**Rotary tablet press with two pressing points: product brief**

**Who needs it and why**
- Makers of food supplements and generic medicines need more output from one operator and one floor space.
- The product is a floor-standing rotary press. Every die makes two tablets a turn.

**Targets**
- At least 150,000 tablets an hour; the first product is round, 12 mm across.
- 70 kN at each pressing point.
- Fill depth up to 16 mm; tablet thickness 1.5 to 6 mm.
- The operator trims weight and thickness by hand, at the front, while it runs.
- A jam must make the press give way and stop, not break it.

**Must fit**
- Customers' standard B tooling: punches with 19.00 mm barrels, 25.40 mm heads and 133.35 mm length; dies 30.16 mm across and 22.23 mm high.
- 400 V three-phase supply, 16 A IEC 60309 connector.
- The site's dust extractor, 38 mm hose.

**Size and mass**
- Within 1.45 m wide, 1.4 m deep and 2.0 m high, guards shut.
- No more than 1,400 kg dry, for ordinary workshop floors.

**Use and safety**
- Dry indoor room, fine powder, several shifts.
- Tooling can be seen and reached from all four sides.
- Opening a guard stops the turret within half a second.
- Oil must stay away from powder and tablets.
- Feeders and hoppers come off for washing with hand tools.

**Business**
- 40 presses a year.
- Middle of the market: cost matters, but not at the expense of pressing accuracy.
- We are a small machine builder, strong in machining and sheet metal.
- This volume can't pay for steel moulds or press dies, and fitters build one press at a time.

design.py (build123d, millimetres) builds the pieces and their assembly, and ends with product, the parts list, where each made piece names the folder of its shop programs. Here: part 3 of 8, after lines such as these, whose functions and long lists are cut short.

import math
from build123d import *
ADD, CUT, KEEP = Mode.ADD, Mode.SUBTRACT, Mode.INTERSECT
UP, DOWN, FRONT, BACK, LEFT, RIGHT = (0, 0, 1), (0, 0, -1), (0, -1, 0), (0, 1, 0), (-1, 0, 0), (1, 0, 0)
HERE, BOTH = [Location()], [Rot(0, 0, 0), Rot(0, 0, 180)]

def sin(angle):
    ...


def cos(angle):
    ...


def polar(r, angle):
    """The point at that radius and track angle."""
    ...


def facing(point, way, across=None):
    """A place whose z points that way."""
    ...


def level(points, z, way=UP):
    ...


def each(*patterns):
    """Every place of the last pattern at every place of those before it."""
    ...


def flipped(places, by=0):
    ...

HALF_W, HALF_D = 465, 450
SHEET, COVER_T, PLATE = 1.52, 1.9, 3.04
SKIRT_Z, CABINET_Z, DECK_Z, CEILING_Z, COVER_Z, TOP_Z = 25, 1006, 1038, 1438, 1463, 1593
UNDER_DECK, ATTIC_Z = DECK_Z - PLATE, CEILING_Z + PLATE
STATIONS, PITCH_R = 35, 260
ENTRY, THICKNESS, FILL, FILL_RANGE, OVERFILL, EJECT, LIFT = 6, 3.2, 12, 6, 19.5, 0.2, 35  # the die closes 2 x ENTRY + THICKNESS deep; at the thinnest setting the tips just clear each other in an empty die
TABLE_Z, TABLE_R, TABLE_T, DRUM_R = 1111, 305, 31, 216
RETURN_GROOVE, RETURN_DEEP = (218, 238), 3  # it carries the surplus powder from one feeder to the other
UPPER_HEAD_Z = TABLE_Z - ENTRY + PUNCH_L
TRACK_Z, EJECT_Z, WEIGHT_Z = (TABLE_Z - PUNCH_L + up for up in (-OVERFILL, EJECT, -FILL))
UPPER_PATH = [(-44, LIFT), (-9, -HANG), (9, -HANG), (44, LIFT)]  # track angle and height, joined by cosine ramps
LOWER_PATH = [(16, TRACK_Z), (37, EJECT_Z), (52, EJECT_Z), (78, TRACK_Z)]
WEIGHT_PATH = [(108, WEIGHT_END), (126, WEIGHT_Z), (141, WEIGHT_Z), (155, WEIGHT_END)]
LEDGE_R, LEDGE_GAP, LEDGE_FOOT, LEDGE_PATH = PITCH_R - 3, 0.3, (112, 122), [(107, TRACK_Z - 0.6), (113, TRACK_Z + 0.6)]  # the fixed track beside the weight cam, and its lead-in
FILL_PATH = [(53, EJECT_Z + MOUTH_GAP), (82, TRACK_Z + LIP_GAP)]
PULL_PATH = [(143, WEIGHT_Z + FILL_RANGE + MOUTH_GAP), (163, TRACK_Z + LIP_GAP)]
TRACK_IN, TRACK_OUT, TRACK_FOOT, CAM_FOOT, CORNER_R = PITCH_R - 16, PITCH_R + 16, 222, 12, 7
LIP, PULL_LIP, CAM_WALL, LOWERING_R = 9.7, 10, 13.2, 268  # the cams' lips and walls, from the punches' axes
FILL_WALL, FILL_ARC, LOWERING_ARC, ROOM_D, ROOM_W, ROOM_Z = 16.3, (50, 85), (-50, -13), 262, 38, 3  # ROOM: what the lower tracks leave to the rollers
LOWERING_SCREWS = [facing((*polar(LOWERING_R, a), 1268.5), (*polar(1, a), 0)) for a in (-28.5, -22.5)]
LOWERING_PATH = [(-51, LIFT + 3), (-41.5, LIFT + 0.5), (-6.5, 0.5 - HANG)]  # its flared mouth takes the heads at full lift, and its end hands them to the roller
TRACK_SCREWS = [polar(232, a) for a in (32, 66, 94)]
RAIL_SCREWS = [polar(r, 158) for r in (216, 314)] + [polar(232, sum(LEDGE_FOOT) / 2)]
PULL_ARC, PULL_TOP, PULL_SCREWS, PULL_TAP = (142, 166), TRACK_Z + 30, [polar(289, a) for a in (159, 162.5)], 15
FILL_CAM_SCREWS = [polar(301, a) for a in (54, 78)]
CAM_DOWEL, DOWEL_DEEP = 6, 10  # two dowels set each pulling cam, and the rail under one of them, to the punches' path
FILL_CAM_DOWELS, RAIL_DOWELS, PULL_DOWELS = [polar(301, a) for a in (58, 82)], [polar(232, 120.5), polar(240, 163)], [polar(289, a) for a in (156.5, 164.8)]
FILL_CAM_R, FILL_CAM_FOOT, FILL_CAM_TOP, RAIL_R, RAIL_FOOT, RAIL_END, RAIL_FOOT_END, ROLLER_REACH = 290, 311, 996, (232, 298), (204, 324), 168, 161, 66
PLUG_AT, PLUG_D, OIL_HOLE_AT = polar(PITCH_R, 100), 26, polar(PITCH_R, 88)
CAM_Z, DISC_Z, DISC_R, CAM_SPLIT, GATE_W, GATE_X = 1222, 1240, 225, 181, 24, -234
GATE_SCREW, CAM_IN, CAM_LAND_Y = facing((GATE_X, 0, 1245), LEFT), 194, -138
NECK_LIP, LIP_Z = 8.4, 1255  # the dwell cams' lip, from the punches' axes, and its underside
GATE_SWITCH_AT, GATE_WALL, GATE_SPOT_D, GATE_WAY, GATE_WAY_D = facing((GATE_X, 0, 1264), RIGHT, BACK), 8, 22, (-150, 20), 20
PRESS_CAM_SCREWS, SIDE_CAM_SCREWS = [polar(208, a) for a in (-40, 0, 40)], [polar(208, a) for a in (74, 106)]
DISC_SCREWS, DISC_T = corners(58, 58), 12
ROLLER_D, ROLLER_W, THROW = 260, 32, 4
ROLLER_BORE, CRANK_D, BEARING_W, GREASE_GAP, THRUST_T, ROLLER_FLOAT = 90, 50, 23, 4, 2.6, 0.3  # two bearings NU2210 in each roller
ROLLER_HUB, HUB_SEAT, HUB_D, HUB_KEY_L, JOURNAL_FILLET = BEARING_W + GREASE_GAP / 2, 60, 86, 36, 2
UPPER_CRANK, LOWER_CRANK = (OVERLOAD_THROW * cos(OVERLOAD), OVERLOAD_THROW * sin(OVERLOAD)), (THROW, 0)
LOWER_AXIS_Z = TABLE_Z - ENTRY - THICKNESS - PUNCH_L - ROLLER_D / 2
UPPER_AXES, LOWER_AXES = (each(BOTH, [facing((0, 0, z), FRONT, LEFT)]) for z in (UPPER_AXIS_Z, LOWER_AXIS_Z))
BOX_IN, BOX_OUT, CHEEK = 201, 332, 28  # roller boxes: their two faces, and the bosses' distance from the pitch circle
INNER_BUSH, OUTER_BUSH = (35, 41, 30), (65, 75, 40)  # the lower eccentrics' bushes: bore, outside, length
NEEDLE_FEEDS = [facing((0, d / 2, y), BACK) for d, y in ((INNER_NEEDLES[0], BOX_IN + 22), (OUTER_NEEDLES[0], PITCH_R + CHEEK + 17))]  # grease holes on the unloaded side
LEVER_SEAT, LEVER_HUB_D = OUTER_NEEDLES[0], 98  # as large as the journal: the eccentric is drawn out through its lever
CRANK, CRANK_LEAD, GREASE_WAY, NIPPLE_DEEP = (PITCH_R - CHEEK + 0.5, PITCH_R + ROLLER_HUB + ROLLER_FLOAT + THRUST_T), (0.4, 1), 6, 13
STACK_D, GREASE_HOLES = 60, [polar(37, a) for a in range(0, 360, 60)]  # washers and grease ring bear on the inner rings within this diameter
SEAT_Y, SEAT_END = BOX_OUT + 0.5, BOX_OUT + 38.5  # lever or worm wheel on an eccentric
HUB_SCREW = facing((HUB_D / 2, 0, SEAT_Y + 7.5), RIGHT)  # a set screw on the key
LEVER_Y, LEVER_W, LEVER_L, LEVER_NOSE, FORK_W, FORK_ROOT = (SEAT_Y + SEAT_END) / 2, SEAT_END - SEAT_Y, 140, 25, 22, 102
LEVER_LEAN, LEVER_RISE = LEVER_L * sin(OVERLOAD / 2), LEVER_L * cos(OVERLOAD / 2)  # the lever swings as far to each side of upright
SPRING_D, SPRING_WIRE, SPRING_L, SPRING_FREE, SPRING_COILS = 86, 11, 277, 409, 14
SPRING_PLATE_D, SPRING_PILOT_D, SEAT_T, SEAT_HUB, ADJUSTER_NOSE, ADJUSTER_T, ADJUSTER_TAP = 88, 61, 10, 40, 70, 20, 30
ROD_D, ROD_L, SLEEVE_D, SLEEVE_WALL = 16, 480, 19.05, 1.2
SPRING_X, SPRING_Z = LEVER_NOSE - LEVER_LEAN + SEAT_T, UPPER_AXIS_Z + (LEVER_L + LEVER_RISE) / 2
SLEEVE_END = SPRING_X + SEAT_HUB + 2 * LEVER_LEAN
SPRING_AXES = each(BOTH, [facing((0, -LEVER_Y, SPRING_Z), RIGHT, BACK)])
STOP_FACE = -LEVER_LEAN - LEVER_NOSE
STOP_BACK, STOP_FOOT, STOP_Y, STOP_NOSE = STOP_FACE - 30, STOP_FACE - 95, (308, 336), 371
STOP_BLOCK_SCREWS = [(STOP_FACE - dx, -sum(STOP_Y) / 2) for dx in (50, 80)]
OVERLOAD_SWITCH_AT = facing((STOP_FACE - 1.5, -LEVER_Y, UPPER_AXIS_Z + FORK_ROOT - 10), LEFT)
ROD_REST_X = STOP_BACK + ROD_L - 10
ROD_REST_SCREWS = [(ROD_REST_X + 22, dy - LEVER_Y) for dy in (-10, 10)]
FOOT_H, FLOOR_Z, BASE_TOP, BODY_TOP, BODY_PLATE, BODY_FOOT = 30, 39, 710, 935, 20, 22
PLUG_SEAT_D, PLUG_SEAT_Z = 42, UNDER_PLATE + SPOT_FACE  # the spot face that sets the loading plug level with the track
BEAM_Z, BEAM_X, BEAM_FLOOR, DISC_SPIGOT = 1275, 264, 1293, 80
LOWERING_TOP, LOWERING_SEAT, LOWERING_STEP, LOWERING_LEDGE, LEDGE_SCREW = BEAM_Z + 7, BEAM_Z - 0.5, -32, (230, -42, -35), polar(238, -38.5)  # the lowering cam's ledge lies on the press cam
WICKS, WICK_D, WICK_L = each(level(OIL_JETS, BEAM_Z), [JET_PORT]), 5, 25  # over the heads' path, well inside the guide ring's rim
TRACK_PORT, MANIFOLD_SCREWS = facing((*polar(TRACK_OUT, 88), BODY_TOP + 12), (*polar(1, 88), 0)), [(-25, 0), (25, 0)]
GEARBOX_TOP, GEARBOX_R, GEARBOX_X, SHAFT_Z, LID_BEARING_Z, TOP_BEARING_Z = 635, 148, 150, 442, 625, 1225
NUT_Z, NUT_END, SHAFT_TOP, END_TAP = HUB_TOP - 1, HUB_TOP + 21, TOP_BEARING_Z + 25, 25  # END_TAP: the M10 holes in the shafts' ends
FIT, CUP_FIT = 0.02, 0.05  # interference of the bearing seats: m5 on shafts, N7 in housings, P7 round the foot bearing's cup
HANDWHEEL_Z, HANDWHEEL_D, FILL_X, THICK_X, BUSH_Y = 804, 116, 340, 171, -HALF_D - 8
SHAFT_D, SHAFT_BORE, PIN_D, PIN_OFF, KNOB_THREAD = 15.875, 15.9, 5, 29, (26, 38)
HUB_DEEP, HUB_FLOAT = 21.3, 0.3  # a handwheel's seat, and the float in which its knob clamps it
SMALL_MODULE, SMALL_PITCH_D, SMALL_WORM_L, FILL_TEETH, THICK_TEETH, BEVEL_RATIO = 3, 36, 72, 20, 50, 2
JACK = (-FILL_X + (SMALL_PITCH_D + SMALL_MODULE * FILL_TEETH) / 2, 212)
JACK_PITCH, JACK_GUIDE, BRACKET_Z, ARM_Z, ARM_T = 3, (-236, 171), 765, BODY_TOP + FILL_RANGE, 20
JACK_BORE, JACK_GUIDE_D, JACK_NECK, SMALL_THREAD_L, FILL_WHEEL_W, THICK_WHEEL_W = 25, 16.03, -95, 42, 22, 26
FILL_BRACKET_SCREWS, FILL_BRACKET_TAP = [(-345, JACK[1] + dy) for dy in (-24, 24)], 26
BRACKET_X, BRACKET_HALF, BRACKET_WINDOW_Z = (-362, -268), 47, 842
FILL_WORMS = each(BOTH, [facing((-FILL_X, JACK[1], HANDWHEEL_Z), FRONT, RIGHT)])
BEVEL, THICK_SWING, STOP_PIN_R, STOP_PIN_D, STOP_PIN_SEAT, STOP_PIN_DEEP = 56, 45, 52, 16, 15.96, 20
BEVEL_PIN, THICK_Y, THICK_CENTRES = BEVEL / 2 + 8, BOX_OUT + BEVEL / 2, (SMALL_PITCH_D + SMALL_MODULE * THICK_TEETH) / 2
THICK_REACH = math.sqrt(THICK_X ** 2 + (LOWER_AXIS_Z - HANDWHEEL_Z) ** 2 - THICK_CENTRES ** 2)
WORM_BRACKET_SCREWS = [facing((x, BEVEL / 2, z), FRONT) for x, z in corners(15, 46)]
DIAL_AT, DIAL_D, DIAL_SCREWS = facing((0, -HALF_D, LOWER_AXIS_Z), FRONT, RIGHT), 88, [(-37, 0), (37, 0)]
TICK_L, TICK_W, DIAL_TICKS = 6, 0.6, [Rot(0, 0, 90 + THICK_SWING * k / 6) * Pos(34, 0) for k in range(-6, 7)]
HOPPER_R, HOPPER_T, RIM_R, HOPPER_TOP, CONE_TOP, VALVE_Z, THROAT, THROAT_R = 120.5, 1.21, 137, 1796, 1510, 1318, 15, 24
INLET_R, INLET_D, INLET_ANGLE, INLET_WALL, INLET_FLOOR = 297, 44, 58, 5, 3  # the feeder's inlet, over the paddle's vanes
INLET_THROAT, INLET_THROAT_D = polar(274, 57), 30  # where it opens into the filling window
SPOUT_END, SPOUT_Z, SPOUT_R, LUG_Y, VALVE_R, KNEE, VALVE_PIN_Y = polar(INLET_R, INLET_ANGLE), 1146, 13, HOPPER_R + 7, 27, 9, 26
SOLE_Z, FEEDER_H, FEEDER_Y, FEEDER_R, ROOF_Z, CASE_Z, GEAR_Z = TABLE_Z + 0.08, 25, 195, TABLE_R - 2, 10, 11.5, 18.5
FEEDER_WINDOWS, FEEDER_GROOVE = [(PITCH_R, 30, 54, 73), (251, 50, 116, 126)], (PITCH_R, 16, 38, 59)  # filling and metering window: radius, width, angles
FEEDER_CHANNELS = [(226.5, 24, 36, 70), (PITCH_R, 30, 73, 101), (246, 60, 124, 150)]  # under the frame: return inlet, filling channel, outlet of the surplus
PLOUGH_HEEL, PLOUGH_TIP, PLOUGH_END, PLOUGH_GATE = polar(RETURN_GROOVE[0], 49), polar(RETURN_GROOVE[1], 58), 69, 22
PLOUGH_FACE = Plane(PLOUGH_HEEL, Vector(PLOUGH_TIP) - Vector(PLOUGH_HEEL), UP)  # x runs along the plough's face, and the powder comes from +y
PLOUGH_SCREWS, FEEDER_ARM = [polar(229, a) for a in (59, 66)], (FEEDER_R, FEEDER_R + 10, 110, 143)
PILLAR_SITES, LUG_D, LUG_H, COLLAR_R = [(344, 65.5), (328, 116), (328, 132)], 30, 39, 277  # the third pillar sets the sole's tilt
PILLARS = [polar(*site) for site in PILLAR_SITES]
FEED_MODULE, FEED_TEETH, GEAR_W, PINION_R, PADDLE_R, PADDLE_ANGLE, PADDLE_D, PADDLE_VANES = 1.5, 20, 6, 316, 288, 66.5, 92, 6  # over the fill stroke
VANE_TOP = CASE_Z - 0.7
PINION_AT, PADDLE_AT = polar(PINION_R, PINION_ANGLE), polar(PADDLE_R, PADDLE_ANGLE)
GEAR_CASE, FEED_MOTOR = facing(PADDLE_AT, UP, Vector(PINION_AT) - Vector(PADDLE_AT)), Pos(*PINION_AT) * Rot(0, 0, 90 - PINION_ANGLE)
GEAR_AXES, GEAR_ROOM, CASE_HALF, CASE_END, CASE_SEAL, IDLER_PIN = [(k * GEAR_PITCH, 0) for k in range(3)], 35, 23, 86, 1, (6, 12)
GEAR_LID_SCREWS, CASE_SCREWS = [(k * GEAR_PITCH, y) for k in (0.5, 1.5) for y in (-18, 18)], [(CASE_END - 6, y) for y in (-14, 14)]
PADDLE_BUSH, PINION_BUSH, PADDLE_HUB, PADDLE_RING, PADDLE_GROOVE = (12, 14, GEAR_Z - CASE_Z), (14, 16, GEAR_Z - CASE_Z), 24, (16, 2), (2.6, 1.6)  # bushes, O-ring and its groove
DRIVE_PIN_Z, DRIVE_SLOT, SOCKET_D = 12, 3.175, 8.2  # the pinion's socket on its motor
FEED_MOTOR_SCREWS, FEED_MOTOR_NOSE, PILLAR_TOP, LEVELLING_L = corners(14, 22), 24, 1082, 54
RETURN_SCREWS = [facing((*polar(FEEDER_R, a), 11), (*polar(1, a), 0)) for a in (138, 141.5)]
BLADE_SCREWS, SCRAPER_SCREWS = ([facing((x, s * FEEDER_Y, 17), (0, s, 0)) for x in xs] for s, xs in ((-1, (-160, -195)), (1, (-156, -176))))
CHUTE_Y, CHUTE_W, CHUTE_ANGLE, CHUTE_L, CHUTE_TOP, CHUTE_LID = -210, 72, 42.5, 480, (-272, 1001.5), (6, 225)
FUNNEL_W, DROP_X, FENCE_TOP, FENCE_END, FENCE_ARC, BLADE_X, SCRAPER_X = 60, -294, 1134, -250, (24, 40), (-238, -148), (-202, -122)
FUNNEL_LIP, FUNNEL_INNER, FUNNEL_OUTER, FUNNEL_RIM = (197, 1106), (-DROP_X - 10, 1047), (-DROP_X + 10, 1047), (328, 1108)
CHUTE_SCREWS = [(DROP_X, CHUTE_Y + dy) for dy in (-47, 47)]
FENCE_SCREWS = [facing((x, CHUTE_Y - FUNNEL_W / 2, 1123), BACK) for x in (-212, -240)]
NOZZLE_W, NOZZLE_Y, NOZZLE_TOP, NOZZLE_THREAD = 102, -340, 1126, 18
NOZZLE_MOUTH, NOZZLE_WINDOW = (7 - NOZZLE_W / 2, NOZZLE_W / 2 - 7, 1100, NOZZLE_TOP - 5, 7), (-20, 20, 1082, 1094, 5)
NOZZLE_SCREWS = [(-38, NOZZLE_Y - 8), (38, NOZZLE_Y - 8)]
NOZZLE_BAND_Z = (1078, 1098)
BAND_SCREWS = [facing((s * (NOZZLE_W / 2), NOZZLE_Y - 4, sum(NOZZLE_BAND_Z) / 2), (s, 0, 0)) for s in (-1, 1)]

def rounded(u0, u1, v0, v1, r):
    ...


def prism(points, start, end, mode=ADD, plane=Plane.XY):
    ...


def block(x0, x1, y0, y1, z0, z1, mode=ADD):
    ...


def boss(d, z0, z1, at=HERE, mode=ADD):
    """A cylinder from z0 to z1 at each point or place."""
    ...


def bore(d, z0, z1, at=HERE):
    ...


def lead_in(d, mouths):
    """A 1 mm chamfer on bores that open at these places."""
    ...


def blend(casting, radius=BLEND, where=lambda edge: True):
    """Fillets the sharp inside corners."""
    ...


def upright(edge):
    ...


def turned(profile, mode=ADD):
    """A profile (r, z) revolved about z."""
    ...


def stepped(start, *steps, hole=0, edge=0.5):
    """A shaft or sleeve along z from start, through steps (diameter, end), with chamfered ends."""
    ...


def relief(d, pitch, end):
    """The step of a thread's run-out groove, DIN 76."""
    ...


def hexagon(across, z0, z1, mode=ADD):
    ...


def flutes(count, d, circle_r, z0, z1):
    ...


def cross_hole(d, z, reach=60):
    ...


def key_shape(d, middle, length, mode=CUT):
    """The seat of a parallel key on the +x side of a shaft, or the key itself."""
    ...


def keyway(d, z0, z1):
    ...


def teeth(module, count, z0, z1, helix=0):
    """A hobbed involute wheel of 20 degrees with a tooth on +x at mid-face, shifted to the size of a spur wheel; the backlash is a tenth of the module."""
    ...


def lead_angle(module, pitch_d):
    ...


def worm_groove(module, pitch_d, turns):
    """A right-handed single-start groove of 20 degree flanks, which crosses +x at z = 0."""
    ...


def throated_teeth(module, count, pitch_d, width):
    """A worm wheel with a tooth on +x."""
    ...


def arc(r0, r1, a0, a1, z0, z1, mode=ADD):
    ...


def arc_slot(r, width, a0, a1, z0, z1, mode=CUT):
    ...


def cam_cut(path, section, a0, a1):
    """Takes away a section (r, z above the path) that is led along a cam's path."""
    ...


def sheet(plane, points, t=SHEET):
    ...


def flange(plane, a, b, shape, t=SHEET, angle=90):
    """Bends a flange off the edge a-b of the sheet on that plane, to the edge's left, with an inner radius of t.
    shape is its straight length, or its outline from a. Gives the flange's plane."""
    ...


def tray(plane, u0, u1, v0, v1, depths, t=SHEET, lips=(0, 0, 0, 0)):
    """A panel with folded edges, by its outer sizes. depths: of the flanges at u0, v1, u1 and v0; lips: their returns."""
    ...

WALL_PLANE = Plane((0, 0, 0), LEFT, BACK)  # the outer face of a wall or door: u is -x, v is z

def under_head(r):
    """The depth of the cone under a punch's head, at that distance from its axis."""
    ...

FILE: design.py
# the section (r, z) that leaves the upper cam's lip standing under the heads
HEAD_ROOM = [(PITCH_R - r, UPPER_HEAD_Z - under_head(r)) for r in (7, CAM_WALL)] + [(PITCH_R - r, UPPER_HEAD_Z + 40) for r in (CAM_WALL, 7)]


def upper_cam_ring():
    turned([(CAM_IN, CAM_Z), (PITCH_R - LIP, CAM_Z), (PITCH_R - LIP, BEAM_Z - 0.5), (DISC_R, BEAM_Z - 0.5), (DISC_R, DISC_Z), (CAM_IN, DISC_Z)])


def make_upper_press_cam():
    """Lowers the upper punches to the roller and lifts them behind it."""
    with BuildPart() as p:
        upper_cam_ring()
        block(-CAM_SPLIT, CAM_SPLIT, -300, -100, CAM_Z, BEAM_Z, KEEP)
        block(-CAM_SPLIT, CAM_SPLIT, CAM_LAND_Y, 0, DISC_Z, BEAM_Z, CUT)
        cam_cut(UPPER_PATH, HEAD_ROOM, -50, 50)
        bore(ROLLER_D + 6, PITCH_R - ROLLER_W / 2 - 2, 300, [UPPER_AXES[0] * Pos(*UPPER_CRANK)])
        bore(8, CAM_Z, DISC_Z, PRESS_CAM_SCREWS)
        bore(5, -34, 0, LOWERING_SCREWS)
        bore(6, -14, 0, level([LEDGE_SCREW], LOWERING_SEAT))
    return p.part


def make_lowering_cam():
    """Roofs the ramp, and drives each punch down against its seal until the tip is 3 deep in the die. It lets go before the lower roller squeezes the dose."""
    inner, seat = PITCH_R - CAM_WALL, LOWERING_SEAT
    with BuildPart() as p:
        arc(inner, LOWERING_R, *LOWERING_ARC, CAM_Z, LOWERING_TOP)
        arc(LOWERING_LEDGE[0], inner, *LOWERING_LEDGE[1:], seat, LOWERING_TOP)
        blend(p, 10, upright)
        arc(inner - 1, LOWERING_R + 1, LOWERING_STEP, 0, seat, LOWERING_TOP, CUT)
        cam_cut(LOWERING_PATH, [(r, UPPER_HEAD_Z + z) for r, z in ((240, 0), (275, 0), (275, -60), (240, -60))], LOWERING_ARC[0] - 1, LOWERING_ARC[1] + 1)
        bore(ROLLER_D + 6, BOX_IN, 300, [UPPER_AXES[0] * Pos(*UPPER_CRANK)])
        bore(5.5, -25, 0, LOWERING_SCREWS)
        bore(6.6, seat, LOWERING_TOP, [LEDGE_SCREW])
        bore(WICK_D + 2, -50, 0, WICKS[1:])
    return p.part


def dwell_track():
    """The level track, whose lip reaches into the punches' necks so that they can't jump out."""
    upper_cam_ring()
    turned([(DISC_R, LIP_Z), (PITCH_R - NECK_LIP, LIP_Z), (PITCH_R - NECK_LIP, BEAM_Z - 0.5), (DISC_R, BEAM_Z - 0.5)])
    turned([(r, z + LIFT) for r, z in HEAD_ROOM], CUT)


def make_plain_dwell_cam():
    """Holds the upper punches up over the right feeder."""
    with BuildPart() as p:
        dwell_track()
        block(-300, -CAM_SPLIT - 0.1, -300, 300, CAM_Z, BEAM_Z, KEEP)
        bore(8, CAM_Z, DISC_Z, SIDE_CAM_SCREWS)
    return p.part


def make_upper_dwell_cam():
    """The same over the left feeder, with the seats of the loading gate and its switch."""
    with BuildPart() as p:
        add(make_plain_dwell_cam())
        block(-300, GATE_X, -GATE_W / 2, GATE_W / 2, CAM_Z, BEAM_Z, CUT)
        bore(6, -12, 0, [GATE_SCREW])
        bore(12, 0, GATE_WALL, [GATE_SWITCH_AT])  # M12 x 1
        bore(GATE_SPOT_D, GATE_WALL, 2 * GATE_WALL, [GATE_SWITCH_AT])
    return p.part


def make_loading_gate():
    """The piece of the upper track that lifts out between two heads to let a punch in."""
    with BuildPart() as p:
        dwell_track()
        block(-300, GATE_X, 0.05 - GATE_W / 2, GATE_W / 2 - 0.05, CAM_Z, BEAM_Z, KEEP)
        bore(6.6, 0, 30, [GATE_SCREW])
        bore(11, 8, 30, [GATE_SCREW])
    return p.part


def make_cam_disc():
    z, r, seat, spigot = TOP_BEARING_Z, DISC_R - 0.05, 62.5 + FIT / 2, DISC_SPIGOT / 2 - 0.03
    with BuildPart() as p:  # bearing 6214, free to slide
        turned([(0, z + 32), (56, z + 32), (56, z + 26), (seat, z + 26), (seat, z + 1), (seat + 1, z), (92, z), (102, DISC_Z), (r, DISC_Z), (r, DISC_Z + DISC_T), (106, DISC_Z + DISC_T),
                (96, BEAM_Z), (spigot, BEAM_Z), (spigot, BEAM_Z + 5), (spigot - 1, BEAM_Z + 6), (0, BEAM_Z + 6)])
        flutes(8, 70, 150, DISC_Z, DISC_Z + DISC_T)
        bore(9, 0, DISC_T, each(BOTH, level(PRESS_CAM_SCREWS + SIDE_CAM_SCREWS, DISC_Z)))
        bore(12, BEAM_Z - 29, BEAM_Z, DISC_SCREWS)
    return p.part


def roller_room(width=ROOM_W):
    bore(ROOM_D, PITCH_R - width / 2, PITCH_R + width / 2, [facing((s * -THROW, 0, LOWER_AXIS_Z + ROOM_Z), (0, -s, 0)) for s in (1, -1)])


def make_ejection_cam():
    """The lower track from the roller over the ejection ramp and down to the weight cam."""
    end = WEIGHT_PATH[0][0] - 0.15
    with BuildPart() as p:
        arc(TRACK_IN, TRACK_OUT, 13, end, BODY_TOP, EJECT_Z + 2)
        arc(TRACK_FOOT, TRACK_IN, 27, end - 8, BODY_TOP, BODY_TOP + CAM_FOOT)
        blend(p, 10, upright)
        cam_cut(LOWER_PATH, [(TRACK_IN - 2, 0), (TRACK_OUT + 2, 0), (TRACK_OUT + 2, 30), (TRACK_IN - 2, 30)], 11, 110)
        block(-THROW - ROLLER_REACH, 0, -300, 0, BODY_TOP, TABLE_Z, CUT)
        roller_room(2 * ROOM_W)
        bore(9, BODY_TOP, TRACK_Z, TRACK_SCREWS)
        bore(PLUG_D, BODY_TOP, EJECT_Z, [PLUG_AT])
        bore(6, PITCH_R - TRACK_OUT - 2, 0, [TRACK_PORT])  # M6 port of the oil line
        bore(3, TRACK_PORT.position.Z, EJECT_Z, [OIL_HOLE_AT])  # the oil wells up under the heads' flats
    return p.part


def make_loading_plug():
    """Screws out of the track from below to let a lower punch through."""
    with BuildPart() as p:
        stepped(-3, relief(30, 1.5, 3), (30, BODY_TOP - PLUG_SEAT_Z - 1), (PLUG_D - 0.2, TRACK_Z - PLUG_SEAT_Z), edge=0.2)  # M30 x 1.5
        boss(36, -3, 0)
        hexagon(24, -14, -3)
    return p.part


def dowel_seats(dowels):
    """A slot for the first dowel, in line with the reamed hole for the second, so that a spare cam fits."""
    r = CAM_DOWEL / 2
    prism(rounded(-r - 1, r + 1, -r, r, r - 0.2), BODY_TOP, TRACK_Z, CUT, Plane(dowels[0], Vector(dowels[1]) - Vector(dowels[0]), UP))
    bore(CAM_DOWEL, BODY_TOP, TRACK_Z, dowels[1:])


def pulling_lip(path, a0, a1):
    """Leaves a lip that bears from above on the cones of the lower punches' heads."""
    roof = [(PITCH_R + r, under_head(r)) for r in (FILL_WALL, 7)]
    cam_cut(path, roof + [(r, -60) for r, _ in roof[::-1]], a0 - 2, a1 + 2)


def make_fill_cam():
    """Pulls the lower punches down by their heads, to 1.2 below the deepest fill."""
    with BuildPart() as p:
        arc(PITCH_R + PULL_LIP, FILL_CAM_R, *FILL_ARC, BODY_TOP, FILL_CAM_TOP)
        arc(FILL_CAM_R, FILL_CAM_FOOT, *FILL_ARC, BODY_TOP, BODY_TOP + CAM_FOOT)
        pulling_lip(FILL_PATH, *FILL_ARC)
        bore(9, BODY_TOP, TRACK_Z, FILL_CAM_SCREWS)
        dowel_seats(FILL_CAM_DOWELS)
    return p.part


def make_pull_down_cam():
    """Behind the scraper it draws the lower punches onto the rail, so that the dose lies below the table until the die is closed."""
    with BuildPart() as p:
        arc(PITCH_R + PULL_LIP, RAIL_R[1], *PULL_ARC, TRACK_Z, PULL_TOP)
        pulling_lip(PULL_PATH, *PULL_ARC)
        bore(6.6, TRACK_Z, PULL_TOP, PULL_SCREWS)
        bore(CAM_DOWEL, TRACK_Z, PULL_TOP, PULL_DOWELS)
    return p.part


def make_weight_cam():
    """Rises beside the rail's ledge, lifts the lower punches off it to the depth of fill, and sets them down on it again."""
    arm = Rot(0, 0, math.degrees(math.atan2(JACK[1], JACK[0])))
    with BuildPart() as p:
        arc(LEDGE_R + LEDGE_GAP, TRACK_OUT, WEIGHT_PATH[0][0], WEIGHT_PATH[-1][0], ARM_Z, WEIGHT_Z + 2)
        fillet(p.edges().filter_by(upright).sort_by_distance((*polar(LEDGE_R, WEIGHT_PATH[-1][0]), ARM_Z))[0], CORNER_R + 1)
        prism([(PITCH_R, -20), (math.hypot(*JACK) + 20, -20, 15), (math.hypot(*JACK) + 20, 20, 15), (PITCH_R, 20)], ARM_Z, ARM_Z + ARM_T, plane=Plane(arm))
        blend(p, CORNER_R, upright)
        cam_cut(WEIGHT_PATH, [(TRACK_IN - 2, 0), (TRACK_OUT + 2, 0), (TRACK_OUT + 2, 30), (TRACK_IN - 2, 30)], 106, 157)
        bore(16, ARM_Z, ARM_Z + ARM_T, [JACK_GUIDE])
        bore(16.5, ARM_Z, ARM_Z + ARM_T, [JACK])
    return p.part

def make_lead_in_rail():
    """Its ledge carries the track on, level, beside the whole weight cam, so that no punch can sink below it.
    Then it bridges the roller's slot, and leads the lower punches onto the roller."""
    first, start = WEIGHT_PATH[0][0], WEIGHT_PATH[-1][0] + 0.15
    with BuildPart() as p:
        arc(TRACK_IN, LEDGE_R, first, start, BODY_TOP, TRACK_Z)
        arc(TRACK_FOOT, TRACK_IN, *LEDGE_FOOT, BODY_TOP, BODY_TOP + CAM_FOOT)
        arc(*RAIL_R, start, RAIL_END, BODY_TOP, TRACK_Z)
        for r0, r1 in zip(RAIL_FOOT, RAIL_R):
            arc(r0, r1, start, RAIL_FOOT_END, BODY_TOP, BODY_TOP + CAM_FOOT)
        blend(p, CORNER_R, upright)
        cam_cut(LEDGE_PATH, [(TRACK_IN - 2, 0), (LEDGE_R + 2, 0), (LEDGE_R + 2, 5), (TRACK_IN - 2, 5)], first - 1, first + 4)
        block(THROW - ROLLER_REACH, 0, 0, 320, BODY_TOP, TRACK_Z, CUT)
        roller_room()
        bore(9, BODY_TOP, TRACK_Z, RAIL_SCREWS)
        dowel_seats(RAIL_DOWELS)
        bore(CAM_DOWEL, BODY_TOP, TRACK_Z, PULL_DOWELS)
        bore(6, TRACK_Z - PULL_TAP, TRACK_Z, PULL_SCREWS)
    return p.part


# ================================================================ rollers and overload
def make_pressure_roller():
    r, w, seat = ROLLER_D / 2, ROLLER_W / 2, (ROLLER_BORE - FIT) / 2
    side = [(seat, ROLLER_HUB - 1), (seat + 1, ROLLER_HUB), (58, ROLLER_HUB), (68, w), (r - 1.5, w), (r, w - 1.5)]
    with BuildPart() as p:  # two bearings NU2210
        turned(side + [(x, -z) for x, z in side[::-1]])
    return p.part


def eccentric(crank, hub, play):
    (inner, outer), small, large, seat = CRANK, (INNER_BUSH[0] - play) / 2, (OUTER_BUSH[0] - play) / 2, (hub - FIT) / 2
    r, (under, lead) = (CRANK_D + FIT) / 2, CRANK_LEAD
    with BuildPart() as pin:
        turned([(0, BOX_IN - 1), (r - under, BOX_IN - 1), (r - under, inner), (r, inner + lead), (r, outer), (0, outer)])
    with BuildPart() as p:
        turned([(0, BOX_IN - 0.2), (small - 1, BOX_IN - 0.2), (small, BOX_IN + 1), (small, inner, JOURNAL_FILLET), (large, inner), (large, outer), (0, outer)])
        add(Pos(*crank) * pin.part, mode=KEEP)  # two bearings NU2210
        boss(2 * large, outer, SEAT_Y)
        turned([(0, SEAT_Y), (seat, SEAT_Y), (seat, SEAT_END - 1), (seat - 1, SEAT_END), (0, SEAT_END)])
        key_shape(hub, SEAT_END, 2 * HUB_KEY_L)
        bore(10, BOX_IN - 1, BOX_IN - 0.2 + END_TAP)
        bore(10, SEAT_END - NIPPLE_DEEP, SEAT_END)  # M10 x 1 for the grease nipple
        bore(GREASE_WAY, PITCH_R - 4, SEAT_END)
        bore(GREASE_GAP, 0, CRANK_D, [facing((0, 0, PITCH_R), (-crank[0], -crank[1], 0))])
    return p.part


def make_eccentric_shaft():
    return eccentric(LOWER_CRANK, HUB_SEAT, 2 * FIT)


def make_overload_eccentric():
    """Its hardened journals are the needles' raceways, and take their grease from the roller's nipple"""
    with BuildPart() as p:
        add(eccentric(UPPER_CRANK, LEVER_SEAT, FIT))
        bore(GREASE_WAY, BOX_IN, PITCH_R)
        for feed in NEEDLE_FEEDS:
            bore(3, -feed.position.Y, 0, [feed])
    return p.part


def make_grease_ring():
    """Parts a roller's inner rings; the grease runs round in its recess and out through its notches. Its web centres it in the roller until the crank comes"""
    r, hub, web, floor = CRANK_D / 2, STACK_D / 2, ROLLER_BORE / 2 - 0.4, GREASE_GAP / 2
    with BuildPart() as p:
        turned([(r + 0.1, 0), (hub, 0), (hub, 0.5), (web, 0.5), (web, floor), (hub, floor), (hub, GREASE_GAP), (r + 1.5, GREASE_GAP), (r + 1.5, floor), (r + 0.1, floor - 1.4)])
        block(-CRANK_D, CRANK_D, -3.175, 3.175, floor, GREASE_GAP, CUT)
        bore(8, 0, floor, GREASE_HOLES)
    return p.part


def make_thrust_washer():
    """Tight on the crank. Its step bears on the inner ring, so that the roller keeps its side play when the stack is pressed solid"""
    r, rim, step = CRANK_D / 2 - FIT, ROLLER_BORE / 2 + 4, ROLLER_FLOAT
    with BuildPart() as p:
        turned([(r + step, 0), (STACK_D / 2, 0), (STACK_D / 2 + step, step), (rim, step), (rim, step + THRUST_T), (r, step + THRUST_T), (r, step)])
    return p.part


def make_overload_lever():
    """Its forked head rolls on the spring's seat; its flat back rests on the stop block, before the switch"""
    half, back, waist = LEVER_W / 2, -STOP_FACE, LEVER_LEAN - LEVER_NOSE + 4
    with BuildPart() as p:
        boss(LEVER_HUB_D, -half, half)
        prism([(0, 0), (LEVER_HUB_D / 2 - 4, 0), (52, -70), (back, 20 - FORK_ROOT), (back, -LEVER_RISE), (waist, -LEVER_RISE), (waist, -86), (-29, -29)], -half, half)
        boss(2 * LEVER_NOSE, -half, half, [(LEVER_LEAN, -LEVER_RISE)])
        blend(p, 12)
        block(-HUB_D, HUB_D, -FORK_ROOT, -2 * LEVER_L, -FORK_W / 2, FORK_W / 2, CUT)
        bore(LEVER_SEAT, -half, half)
        keyway(LEVER_SEAT, -half, half)
        bore(8, -LEVER_HUB_D / 2, 0, [Pos((LEVER_HUB_D - HUB_D) / 2, 0, -LEVER_Y) * HUB_SCREW])
    return p.part


def make_spring_seat():  # slides on the rod's sleeve
    with BuildPart() as p:
        stepped(-SEAT_T, (SPRING_PLATE_D, 0), (SPRING_PILOT_D, SEAT_HUB), hole=SLEEVE_D + 0.15, edge=1)
    return p.part


def make_rod_sleeve():
    """Guides the spring's seat; the nut that clamps it to the stop block ends the stroke"""
    with BuildPart() as p:
        boss(SLEEVE_D, STOP_FACE, SLEEVE_END)
        bore(SLEEVE_D - 2 * SLEEVE_WALL, STOP_FACE, SLEEVE_END)
    return p.part


def make_overload_spring():
    with BuildPart() as p:
        boss(SPRING_D, 0, SPRING_L)
        bore(SPRING_D - 2 * SPRING_WIRE, 0, SPRING_L)
    return p.part


def make_spring_adjuster():
    """A hand nut that preloads the spring, by 1.2 kN on the roller a turn. Its nose guides the spring, and reaches the rod while the spring is still free"""
    with BuildPart() as p:
        stepped(-ADJUSTER_NOSE, (SPRING_PILOT_D, 0), (SPRING_PLATE_D, ADJUSTER_T), edge=1)
        flutes(8, 16, SPRING_PLATE_D / 2 + 5, 0, ADJUSTER_T)
        bore(ROD_D, -ADJUSTER_NOSE, 0)
        bore(ROD_D + 2, ADJUSTER_TAP - ADJUSTER_NOSE, ADJUSTER_T)
    return p.part


def make_rod_rest():
    """Steadies the free end of the spring's rod"""
    foot, root, half, rise = Plane((0, -LEVER_Y, ATTIC_Z)), ROD_REST_X + 2 * PLATE, 19, SPRING_Z + 17 - ATTIC_Z - 2 * PLATE
    with BuildPart() as p:
        sheet(foot, [(root, -half), (root, half), (root + 25, half, 5), (root + 25, -half, 5)], PLATE)
        flange(foot, (root, -half), (root, half), [(0, 0), (2 * half, 0), (2 * half, rise, 12), (0, rise, 12)], PLATE)
        bore(ROD_D + 0.5, 0, root, SPRING_AXES[:1])
        bore(5.5, ATTIC_Z, ATTIC_Z + PLATE, ROD_REST_SCREWS)
    return p.part


def make_stop_block():
    top, foot = SPRING_Z + 18, ATTIC_Z + 20
    with BuildPart() as p:
        prism([(STOP_FACE, ATTIC_Z), (STOP_FACE, top), (STOP_BACK, top), (STOP_BACK, foot, 10), (STOP_FOOT, foot), (STOP_FOOT, ATTIC_Z)], *STOP_Y, plane=Plane.XZ)
        block(STOP_BACK, STOP_FACE, -STOP_NOSE, -STOP_Y[1], ATTIC_Z, top)
        bore(11, ATTIC_Z, foot, STOP_BLOCK_SCREWS)
        bore(ROD_D, STOP_BACK, STOP_FACE, SPRING_AXES[:1])
        bore(12, -50, 50, [OVERLOAD_SWITCH_AT])  # M12 x 1
    return p.part


# ================================================================ adjusters
def make_handwheel():
    r = HANDWHEEL_D / 2
    with BuildPart() as p:
        turned([(6, 0.5), (6.5, 0), (20, 0), (20, 10, 4), (r, 22, 8), (r, 47, 7), (r - 13, 47, 4), (r - 16, 27, 3), (r - 22, 27, 2), (r - 26, 31, 3), (22, 24), (5.1, 24), (5.1, HUB_DEEP), (6, HUB_DEEP)])
        flutes(8, 44, r + 20, 10, 47)
        keyway(12, 0, 24)
    return p.part


def make_lock_knob():
    """Presses the handwheel onto its panel bush."""
    with BuildPart() as p:
        turned([(0, 0), (13, 0), (13, 8), (20, 8), (20, 24, 3), (0, 24)])
        flutes(6, 12, 24, 8, 24)
        bore(10, 0, 18)
    return p.part


def make_panel_bush():  # M24 x 1.5
    with BuildPart() as p:
        stepped(-26, (24, -11), relief(24, 1.5, -8), (44, 0), hole=12)
    return p.part


def adjusting_shaft(end_y, pin_y):
    with BuildPart() as p:
        stepped(BUSH_Y - end_y, (SHAFT_D, -26), (11.96, HUB_DEEP - HUB_FLOAT), relief(10, 1.5, KNOB_THREAD[0]), (10, KNOB_THREAD[1]), edge=1)
        key_shape(12, 12, 16)
        cross_hole(PIN_D, BUSH_Y - pin_y)
    return p.part


def make_long_fill_shaft():
    return adjusting_shaft(JACK[1] + BRACKET_HALF, JACK[1] - PIN_OFF)


def make_short_fill_shaft():
    return adjusting_shaft(-JACK[1] + BRACKET_HALF, -JACK[1] + PIN_OFF)


def make_long_thickness_shaft():
    return adjusting_shaft(THICK_Y + BEVEL_PIN + 8, THICK_Y + BEVEL_PIN)


def make_short_thickness_shaft():
    return adjusting_shaft(-BOX_OUT - 2, -THICK_Y - BEVEL_PIN)


def adjusting_worm_blank():
    end, half = SMALL_WORM_L / 2 - 0.1, SMALL_THREAD_L / 2
    with BuildPart() as p:
        stepped(-end, (27, -half), (SMALL_PITCH_D + 2 * SMALL_MODULE, half), (27, end), hole=SHAFT_BORE)
    return p.part


def make_adjusting_worm():  # self-locking
    with BuildPart() as p:
        add(adjusting_worm_blank())
        cross_hole(PIN_D, PIN_OFF)
        worm_groove(SMALL_MODULE, SMALL_PITCH_D, 7)
    return p.part


def make_fill_wheel():  # worm wheel and M24 nut in one
    with BuildPart() as p:
        teeth(SMALL_MODULE, FILL_TEETH, -FILL_WHEEL_W / 2, FILL_WHEEL_W / 2, lead_angle(SMALL_MODULE, SMALL_PITCH_D))
        boss(42, -23.95, 23.95)
        bore(24, -24, 24)
    return p.part


def make_jack_screw():
    end = BRACKET_Z - FILL_RANGE - ARM_Z
    with BuildPart() as p:
        stepped(end, (24, JACK_NECK - 2 * JACK_PITCH), relief(24, JACK_PITCH, JACK_NECK), (JACK_BORE - 0.1, 0), (16, ARM_T + 18), edge=1.5)
        bore(10, end, end + END_TAP)
    return p.part


def make_fill_bracket():
    y, half, top = JACK[1], SMALL_WORM_L / 2, BODY_TOP - BODY_PLATE
    with BuildPart() as p:
        block(*BRACKET_X, y - BRACKET_HALF, y + BRACKET_HALF, BRACKET_Z, top)
        for z0, z1 in ((HANDWHEEL_Z - 24, HANDWHEEL_Z + 24), (BRACKET_WINDOW_Z, top - 20)):
            prism(rounded(y - half, y + half, z0, z1, 10), *BRACKET_X, CUT, Plane.YZ)
        bore(16, -BRACKET_HALF, BRACKET_HALF, FILL_WORMS[:1])
        bore(JACK_BORE, BRACKET_Z, top, [JACK])
        bore(10, top - FILL_BRACKET_TAP, top, FILL_BRACKET_SCREWS)
    return p.part


def make_thickness_wheel():  # its slot ends the eccentric's swing
    back, half = SEAT_Y - THICK_Y, THICK_WHEEL_W / 2
    with BuildPart() as p:
        throated_teeth(SMALL_MODULE, THICK_TEETH, SMALL_PITCH_D, THICK_WHEEL_W)
        boss(HUB_D, back, -half)
        bore(HUB_SEAT, back, half)
        lead_in(HUB_SEAT, flipped(HERE, back))
        keyway(HUB_SEAT, back, half)
        arc_slot(STOP_PIN_R, STOP_PIN_D + 0.2, -THICK_SWING, THICK_SWING, -half, half)
        bore(8, -HUB_D / 2, 0, [Pos(0, 0, -THICK_Y) * HUB_SCREW])
    return p.part


def make_worm_spindle():
    with BuildPart() as p:
        stepped(20, (SHAFT_D, THICK_REACH + 56))
        cross_hole(PIN_D, BEVEL_PIN)
        cross_hole(PIN_D, THICK_REACH + PIN_OFF)
    return p.part


def make_worm_bracket():
    half = SMALL_WORM_L / 2
    with BuildPart() as p:
        block(-22, 22, -16, BEVEL / 2, -56, 56)
        block(-22, 22, -16, 22, -half, half, CUT)
        bore(16, -56, 56)
        bore(9, 0, 50, WORM_BRACKET_SCREWS)
    return p.part


def make_thickness_dial():
    with BuildPart() as p:
        boss(DIAL_D, 0, PLATE)
        bore(14, 0, PLATE)
        bore(4.5, 0, PLATE, DIAL_SCREWS)
        prism([(-14, -39, 1), (14, -39, 1), (8, -30, 6), (-8, -30, 6)], 0, PLATE, CUT)
        with Locations(*DIAL_TICKS):
            block(-TICK_L / 2, TICK_L / 2, -TICK_W / 2, TICK_W / 2, PLATE - 0.3, PLATE, CUT)
    return p.part


def make_dial_spindle():
    """Brings the front lower eccentric's setting and its grease way out to the dial."""
    face = HALF_D + PLATE + 1 - SEAT_END
    with BuildPart() as p:
        stepped(-9, (10, -2), relief(10, 1, 0), (13, face), (32, face + 10), hole=GREASE_WAY, edge=0.8)
        bore(10, face + 1, face + 10)  # M10 x 1
        block(-0.4, 0.4, -16, -9, face + 9.6, face + 10, CUT)
    return p.part


# ================================================================ feeders and discharge
def case_plan(grow=0):
    """The gear case's outline, round at the paddle's end."""
    half, end = CASE_HALF + grow, CASE_END + grow
    return [(-half, -half, half - 0.01), (end, -half, 9 + grow), (end, half, 9 + grow), (-half, half, half - 0.01)]


def plough_gate():
    """The way along the plough's face, from the return groove to the filling window."""
    return rounded(-PLOUGH_GATE, 70, 0, PLOUGH_GATE, PLOUGH_GATE / 2 - 1)


def feeder_plan():
    with BuildPart() as p:
        arc(DRUM_R + 4, FEEDER_R, 30, 150, 0, FEEDER_H)
        block(-320, -150, -FEEDER_Y, FEEDER_Y, 0, FEEDER_H, KEEP)
        arc(*FEEDER_ARM, 0, FEEDER_H)
        boss(INLET_D + 2 * INLET_WALL, 0, FEEDER_H, [SPOUT_END])
        boss(PADDLE_D + 10, 0, FEEDER_H, [PADDLE_AT])
        prism(case_plan(4), 0, FEEDER_H, plane=Plane(GEAR_CASE))
        boss(LUG_D, 0, FEEDER_H, PILLARS)
        for r, a in PILLAR_SITES[1:]:
            with Locations(Rot(0, 0, -a)):
                block(-LUG_D / 2, LUG_D / 2, -r, -FEEDER_R - 5, 0, FEEDER_H)
        blend(p, CORNER_R, upright)
    return p.part


def feeder_collar():
    """Stands before the spout's mouth, so that the heap chokes it."""
    with BuildPart() as p:
        boss(INLET_D + 2 * INLET_WALL, FEEDER_H, LUG_H, [SPOUT_END])
        arc(COLLAR_R, 2 * PITCH_R, 30, INLET_ANGLE + 1, FEEDER_H, LUG_H, KEEP)
    return p.part


def make_feeder():
    """Open frame of plated bronze with a bare, lapped sole. The spout feeds the paddle, which sweeps the dies during their fill stroke. A land shuts the filling channel off from the metering window,
    which is open to the scraper and the return groove. The other feeder's surplus comes in under the nose."""
    with BuildPart() as p:
        add(feeder_plan())
        add(feeder_collar())
        boss(LUG_D, FEEDER_H, LUG_H, PILLARS)
        bore(PADDLE_D + 2, INLET_FLOOR, LUG_H, [PADDLE_AT])
        bore(INLET_D, INLET_FLOOR, LUG_H, [SPOUT_END])
        bore(INLET_THROAT_D, INLET_FLOOR, LUG_H, [INLET_THROAT])
        prism(case_plan(0.1), CASE_Z, FEEDER_H, CUT, Plane(GEAR_CASE))
        for window in FEEDER_WINDOWS:
            arc_slot(*window, 0, FEEDER_H)
        for channel in FEEDER_CHANNELS:
            arc_slot(*channel, 0, ROOF_Z)
        prism(plough_gate(), 0, ROOF_Z, CUT, PLOUGH_FACE)
        arc_slot(*FEEDER_GROOVE, 0, 0.5)  # lets the raised lower punches pass
        bore(PINION_BUSH[0] + 1, 0, CASE_Z, [PINION_AT])
        bore(10.5, 0, LUG_H, PILLARS)
        bore(4.5, ROOF_Z, FEEDER_H, PLOUGH_SCREWS)
        bore(4.5, -1, 11, RETURN_SCREWS)
        bore(4, -9, 0, BLADE_SCREWS + SCRAPER_SCREWS)
        bore(4, 0, CASE_Z, each([GEAR_CASE], level(CASE_SCREWS, 0)))
    return p.part


def make_groove_plough():
    """Dips into the table's return groove, and steers the powder out of it onto the dies"""
    with BuildPart() as p:
        arc(RETURN_GROOVE[0] + 0.5, RETURN_GROOVE[1] - 0.5, 45, PLOUGH_END, 0.1 - RETURN_DEEP, ROOF_Z)
        prism([(-50, 0), (100, 0), (100, 50), (-50, 50)], -RETURN_DEEP, ROOF_Z, CUT, PLOUGH_FACE)
        bore(4, ROOF_Z - 10, ROOF_Z, PLOUGH_SCREWS)
    return p.part


def make_paddle():  # an O-ring in its hub keeps powder from the bush, and grease from the powder
    foot, top, middle, (wide, deep) = INLET_FLOOR + 0.5, CASE_Z - 0.1, sum(PADDLE_RING) / 2, PADDLE_GROOVE
    with BuildPart() as p:
        boss(PADDLE_HUB, foot, VANE_TOP)
        with PolarLocations(0, PADDLE_VANES):
            block(8, PADDLE_D / 2, -1.5, 1.5, foot, VANE_TOP)
        blend(p, 3.5, upright)
        boss(PADDLE_HUB, foot, top)
        turned([(middle - wide / 2, top - deep), (middle + wide / 2, top - deep), (middle + wide / 2, top), (middle - wide / 2, top)], CUT)
        stepped(foot, (PADDLE_BUSH[0] - 0.06, GEAR_Z + 0.1))
        prism(rounded(-4, 4, -4, 4, 1.6), GEAR_Z, GEAR_Z + GEAR_W / 2)
        bore(5, GEAR_Z - 8, GEAR_Z + GEAR_W)
    return p.part


def make_paddle_gear():
    with BuildPart() as p:
        teeth(FEED_MODULE, FEED_TEETH, 0, GEAR_W)
        prism(rounded(-4.03, 4.03, -4.03, 4.03, 1.5), 0, GEAR_W, CUT)
        bore(13, GEAR_W / 2, GEAR_W)
    return p.part


def make_feeder_pinion():
    """Runs in a bush of the gear case, right under its teeth. Its slotted socket drops over the motor's cross pin: with the lid off it is drawn out by hand, and the feeder is free"""
    top = SOLE_Z + GEAR_Z - DECK_Z
    with BuildPart() as p:
        teeth(FEED_MODULE, FEED_TEETH, top + 0.1, top + 0.1 + GEAR_W)
        boss(PINION_BUSH[0] - 0.06, 3, top + 1)
        bore(SOCKET_D, 3, 25)
        block(-10, 10, -DRIVE_SLOT / 2, DRIVE_SLOT / 2, 3, DRIVE_PIN_Z + 3, CUT)
    return p.part


def make_idler_gear():
    with BuildPart() as p:
        teeth(FEED_MODULE, FEED_TEETH, 0, GEAR_W)
        bore(IDLER_PIN[0] + 0.03, 0, GEAR_W)
    return p.part


def make_gear_case():
    """A closed arm that holds the paddle over its bowl, and keeps the gears and their food-grade grease apart from the powder"""
    with BuildPart() as p:
        prism(case_plan(), CASE_Z, FEEDER_H)
        bore(GEAR_ROOM, GEAR_Z, FEEDER_H, GEAR_AXES)
        bore(PADDLE_BUSH[1], CASE_Z, GEAR_Z, GEAR_AXES[:1])
        bore(IDLER_PIN[0] - FIT, CASE_Z, GEAR_Z, GEAR_AXES[1:2])
        bore(PINION_BUSH[1], CASE_Z, GEAR_Z, GEAR_AXES[2:])
        bore(4, FEEDER_H - 10, FEEDER_H, GEAR_LID_SCREWS)
        bore(4.5, CASE_Z, FEEDER_H, CASE_SCREWS)
    return p.part


def make_gear_lid_gasket():
    with BuildPart() as p:
        sheet(Plane.XY, case_plan(), CASE_SEAL)
        bore(GEAR_ROOM, 0, CASE_SEAL, GEAR_AXES)
        bore(4.5, 0, CASE_SEAL, GEAR_LID_SCREWS + CASE_SCREWS)
    return p.part


def make_gear_lid():
    with BuildPart() as p:
        sheet(Plane.XY, case_plan())
        bore(4.5, 0, SHEET, GEAR_LID_SCREWS + CASE_SCREWS)
    return p.part


def make_take_off_blade():
    """A blunt bar that steers the tablets off the table"""
    with BuildPart() as p:
        sheet(Plane.XZ.offset(FEEDER_Y), [(x, 0.5) for x in BLADE_X] + [(x, 23, 3) for x in BLADE_X[::-1]])
        bore(4.5, 0, 5, BLADE_SCREWS)
    return p.part


def make_scraper():
    """Levels the dies, and leads the surplus inward into the return groove"""
    with BuildPart() as p:
        block(*SCRAPER_X, FEEDER_Y, FEEDER_Y + 3, TABLE_Z - SOLE_Z + 0.02, 23)
        bore(4.5, 0, 5, SCRAPER_SCREWS)
    return p.part


def make_return_blade():
    """Keeps what dust passes the scraper from being flung off the table."""
    with BuildPart() as p:
        arc(FEEDER_R - 12, FEEDER_R, 134, 160, 0.3, 22)
        bore(4, -13, 0, RETURN_SCREWS)
    return p.part


def make_tablet_fence():
    """Keeps the ejected tablets on the table, and leads them past the edge of the funnel."""
    y, z0, z1 = CHUTE_Y - FUNNEL_W / 2, TABLE_Z + 0.5, FENCE_TOP
    with BuildPart() as p:
        arc(FEEDER_R - 12, FEEDER_R, *FENCE_ARC, z0, z1)
        block(FENCE_END, 0, y + 2, 0, z0, z1, CUT)
        prism([(FENCE_END, y - 8), (-172, y - 8), (-172, y + 2), (-189, y + 2), (-195, y), (FENCE_END, y)], z0, z1)
        blend(p, 7, upright)
        bore(4, -8, 0, FENCE_SCREWS)
    return p.part


def make_funnel():
    wall, foot, across = WALL_PLANE.offset(CHUTE_Y - FUNNEL_W / 2), DECK_Z + 2 * SHEET, FUNNEL_W - 4 * SHEET
    lip, inner, outer, rim = FUNNEL_LIP, FUNNEL_INNER, FUNNEL_OUTER, FUNNEL_RIM
    with BuildPart() as p:
        sheet(wall, [(lip[0], FENCE_TOP, 3), (5 - FENCE_END, FENCE_TOP, 3), (5 - FENCE_END, rim[1], 3), rim, outer, (outer[0], foot), (inner[0], foot), inner, lip])
        baffle, length = flange(wall, rim, outer, across), math.dist(rim, outer)
        flange(baffle, (0, across), (length, across), [(0, 0), (length, 0), (73, 19), (65, 52), (26, 67)])
        flange(wall, (outer[0], foot), (inner[0], foot), 24, angle=-90)
        bore(5.5, DECK_Z, foot, CHUTE_SCREWS[:1])
        bore(4.5, 0, SHEET, FENCE_SCREWS)
    return p.part


def make_funnel_floor():
    wall = WALL_PLANE.offset(CHUTE_Y - FUNNEL_W / 2)
    low, high = wall.from_local_coords(FUNNEL_INNER), wall.from_local_coords(FUNNEL_LIP)
    slope = Plane(low, high - low, (high - low).cross(wall.z_dir)).offset(-SHEET)
    with BuildPart() as p:
        sheet(slope, [(0, 0), ((high - low).length, 0), ((high - low).length, 2 * SHEET), (34, FUNNEL_W - SHEET), (0, FUNNEL_W - SHEET)])
    return p.part


CHUTE_FLOOR = Plane((CHUTE_TOP[0], CHUTE_Y, CHUTE_TOP[1]), (-cos(CHUTE_ANGLE), 0, -sin(CHUTE_ANGLE)), (-sin(CHUTE_ANGLE), 0, cos(CHUTE_ANGLE)))
CHUTE_TAB = [CHUTE_FLOOR.to_local_coords(Vector(DROP_X + dx, CHUTE_Y, UNDER_DECK - 2 * SHEET)) for dx in (-10, 10)]


def make_chute_lid():
    """Closes the chute inside the cabinet: it keeps oil from the tablets, and hands from the lower punches"""
    half = CHUTE_W / 2 - SHEET
    with BuildPart() as p:
        sheet(CHUTE_FLOOR.offset(CHUTE_TAB[0].Z - SHEET), rounded(*CHUTE_LID, -half, half, 1))
    return p.part


def make_chute():
    floor, tab, half = CHUTE_FLOOR, CHUTE_TAB, CHUTE_W / 2 - 2 * SHEET
    side = [(0, 0), (CHUTE_L, 0), (CHUTE_L - 2, 19), (CHUTE_L - 60, tab[0].Z - 2 * SHEET), *((v.X, v.Z - 2 * SHEET) for v in tab)]
    other = [(CHUTE_L - s, h) for s, h in side]
    with BuildPart() as p:
        sheet(floor, [(0, -half), (CHUTE_L, -half), (CHUTE_L, half), (0, half)])
        flange(flange(floor, (0, half), (CHUTE_L, half), side), side[-1], side[-2], 18, angle=-90)
        flange(flange(floor, (CHUTE_L, -half), (0, -half), other), other[-2], other[-1], 18, angle=-90)
        bore(5.5, UNDER_DECK - SHEET, DECK_Z, CHUTE_SCREWS)
    return p.part


def make_feeder_pillar():
    length = PILLAR_TOP - BODY_TOP
    with BuildPart() as p:
        stepped(-18, (12, -3), relief(12, 1.75, 0), (24, length), edge=1)
        bore(16, length - 32, length)  # M16 x 1.5
    return p.part


def make_levelling_screw():
    """Three of them set the feeder's sole 0.05 to 0.1 above the table; a lock nut takes the play out of each thread."""
    with BuildPart() as p:
        stepped(-LEVELLING_L, (16, -19), relief(16, 1.5, -16), (28, 0), edge=1)  # knurled
        bore(10, -18, 0)
    return p.part


def make_feeder_screw():
    with BuildPart() as p:  # knurled
        stepped(-LUG_H - 13, (10, 0), (26, 8), (34, 20), edge=1)
    return p.part


def make_dust_nozzle():
    x, front = NOZZLE_W / 2, NOZZLE_Y - 22
    with BuildPart() as p:
        prism(rounded(-x, x, front, -280, 3), DECK_Z, NOZZLE_TOP)
        block(-x, x, -TABLE_R - 3, 0, DECK_Z, TABLE_Z + 2, CUT)
        prism(rounded(*NOZZLE_MOUTH), 270, 5 - NOZZLE_Y, CUT, Plane.XZ)  # mouth
        bore(28.5, DECK_Z, TABLE_Z, [(0, NOZZLE_Y)])
        bore(30, DECK_Z, DECK_Z + NOZZLE_THREAD, [(0, NOZZLE_Y)])  # M30 x 1.5
        prism(rounded(*NOZZLE_WINDOW), -NOZZLE_Y, -front, CUT, Plane.XZ)  # cleaning window
        bore(5, DECK_Z, DECK_Z + 20, NOZZLE_SCREWS)
        bore(4, -12, 0, BAND_SCREWS)
    return p.part

def make_nozzle_band():
    x = NOZZLE_W / 2 + SHEET
    with BuildPart() as p:
        tray(WALL_PLANE.offset(NOZZLE_Y - 22 - SHEET), -x, x, *NOZZLE_BAND_Z, (28, 0, 28, 0))
        bore(4.5, 0, SHEET, BAND_SCREWS)
    return p.part


# ================================================================ hoppers
def make_hopper_barrel():
    with BuildPart() as p:
        boss(2 * HOPPER_R, 0, HOPPER_TOP - PLATE - CONE_TOP)
        bore(2 * (HOPPER_R - HOPPER_T), 0, HOPPER_TOP - CONE_TOP)
    return p.part


def make_hopper_rim():
    with BuildPart() as p:
        boss(2 * RIM_R, 0, PLATE)
        bore(2 * (HOPPER_R - HOPPER_T), 0, PLATE)
    return p.part


def sheet_cone(r0, r1, length):
    wall = HOPPER_T * math.hypot(r1 - r0, length) / length
    with BuildPart() as p:
        turned([(r0 - wall, 0), (r0, 0), (r1, length), (r1 - wall, length)])
    return p.part


def spun_cone(r0, r1, length):
    with BuildPart() as p:
        add(sheet_cone(r0, r1, length))
        rims = p.edges().filter_by(GeomType.CIRCLE).sort_by(SortBy.RADIUS)
        chamfer([rims[0], rims[-1]], 0.6)  # weld grooves
    return p.part
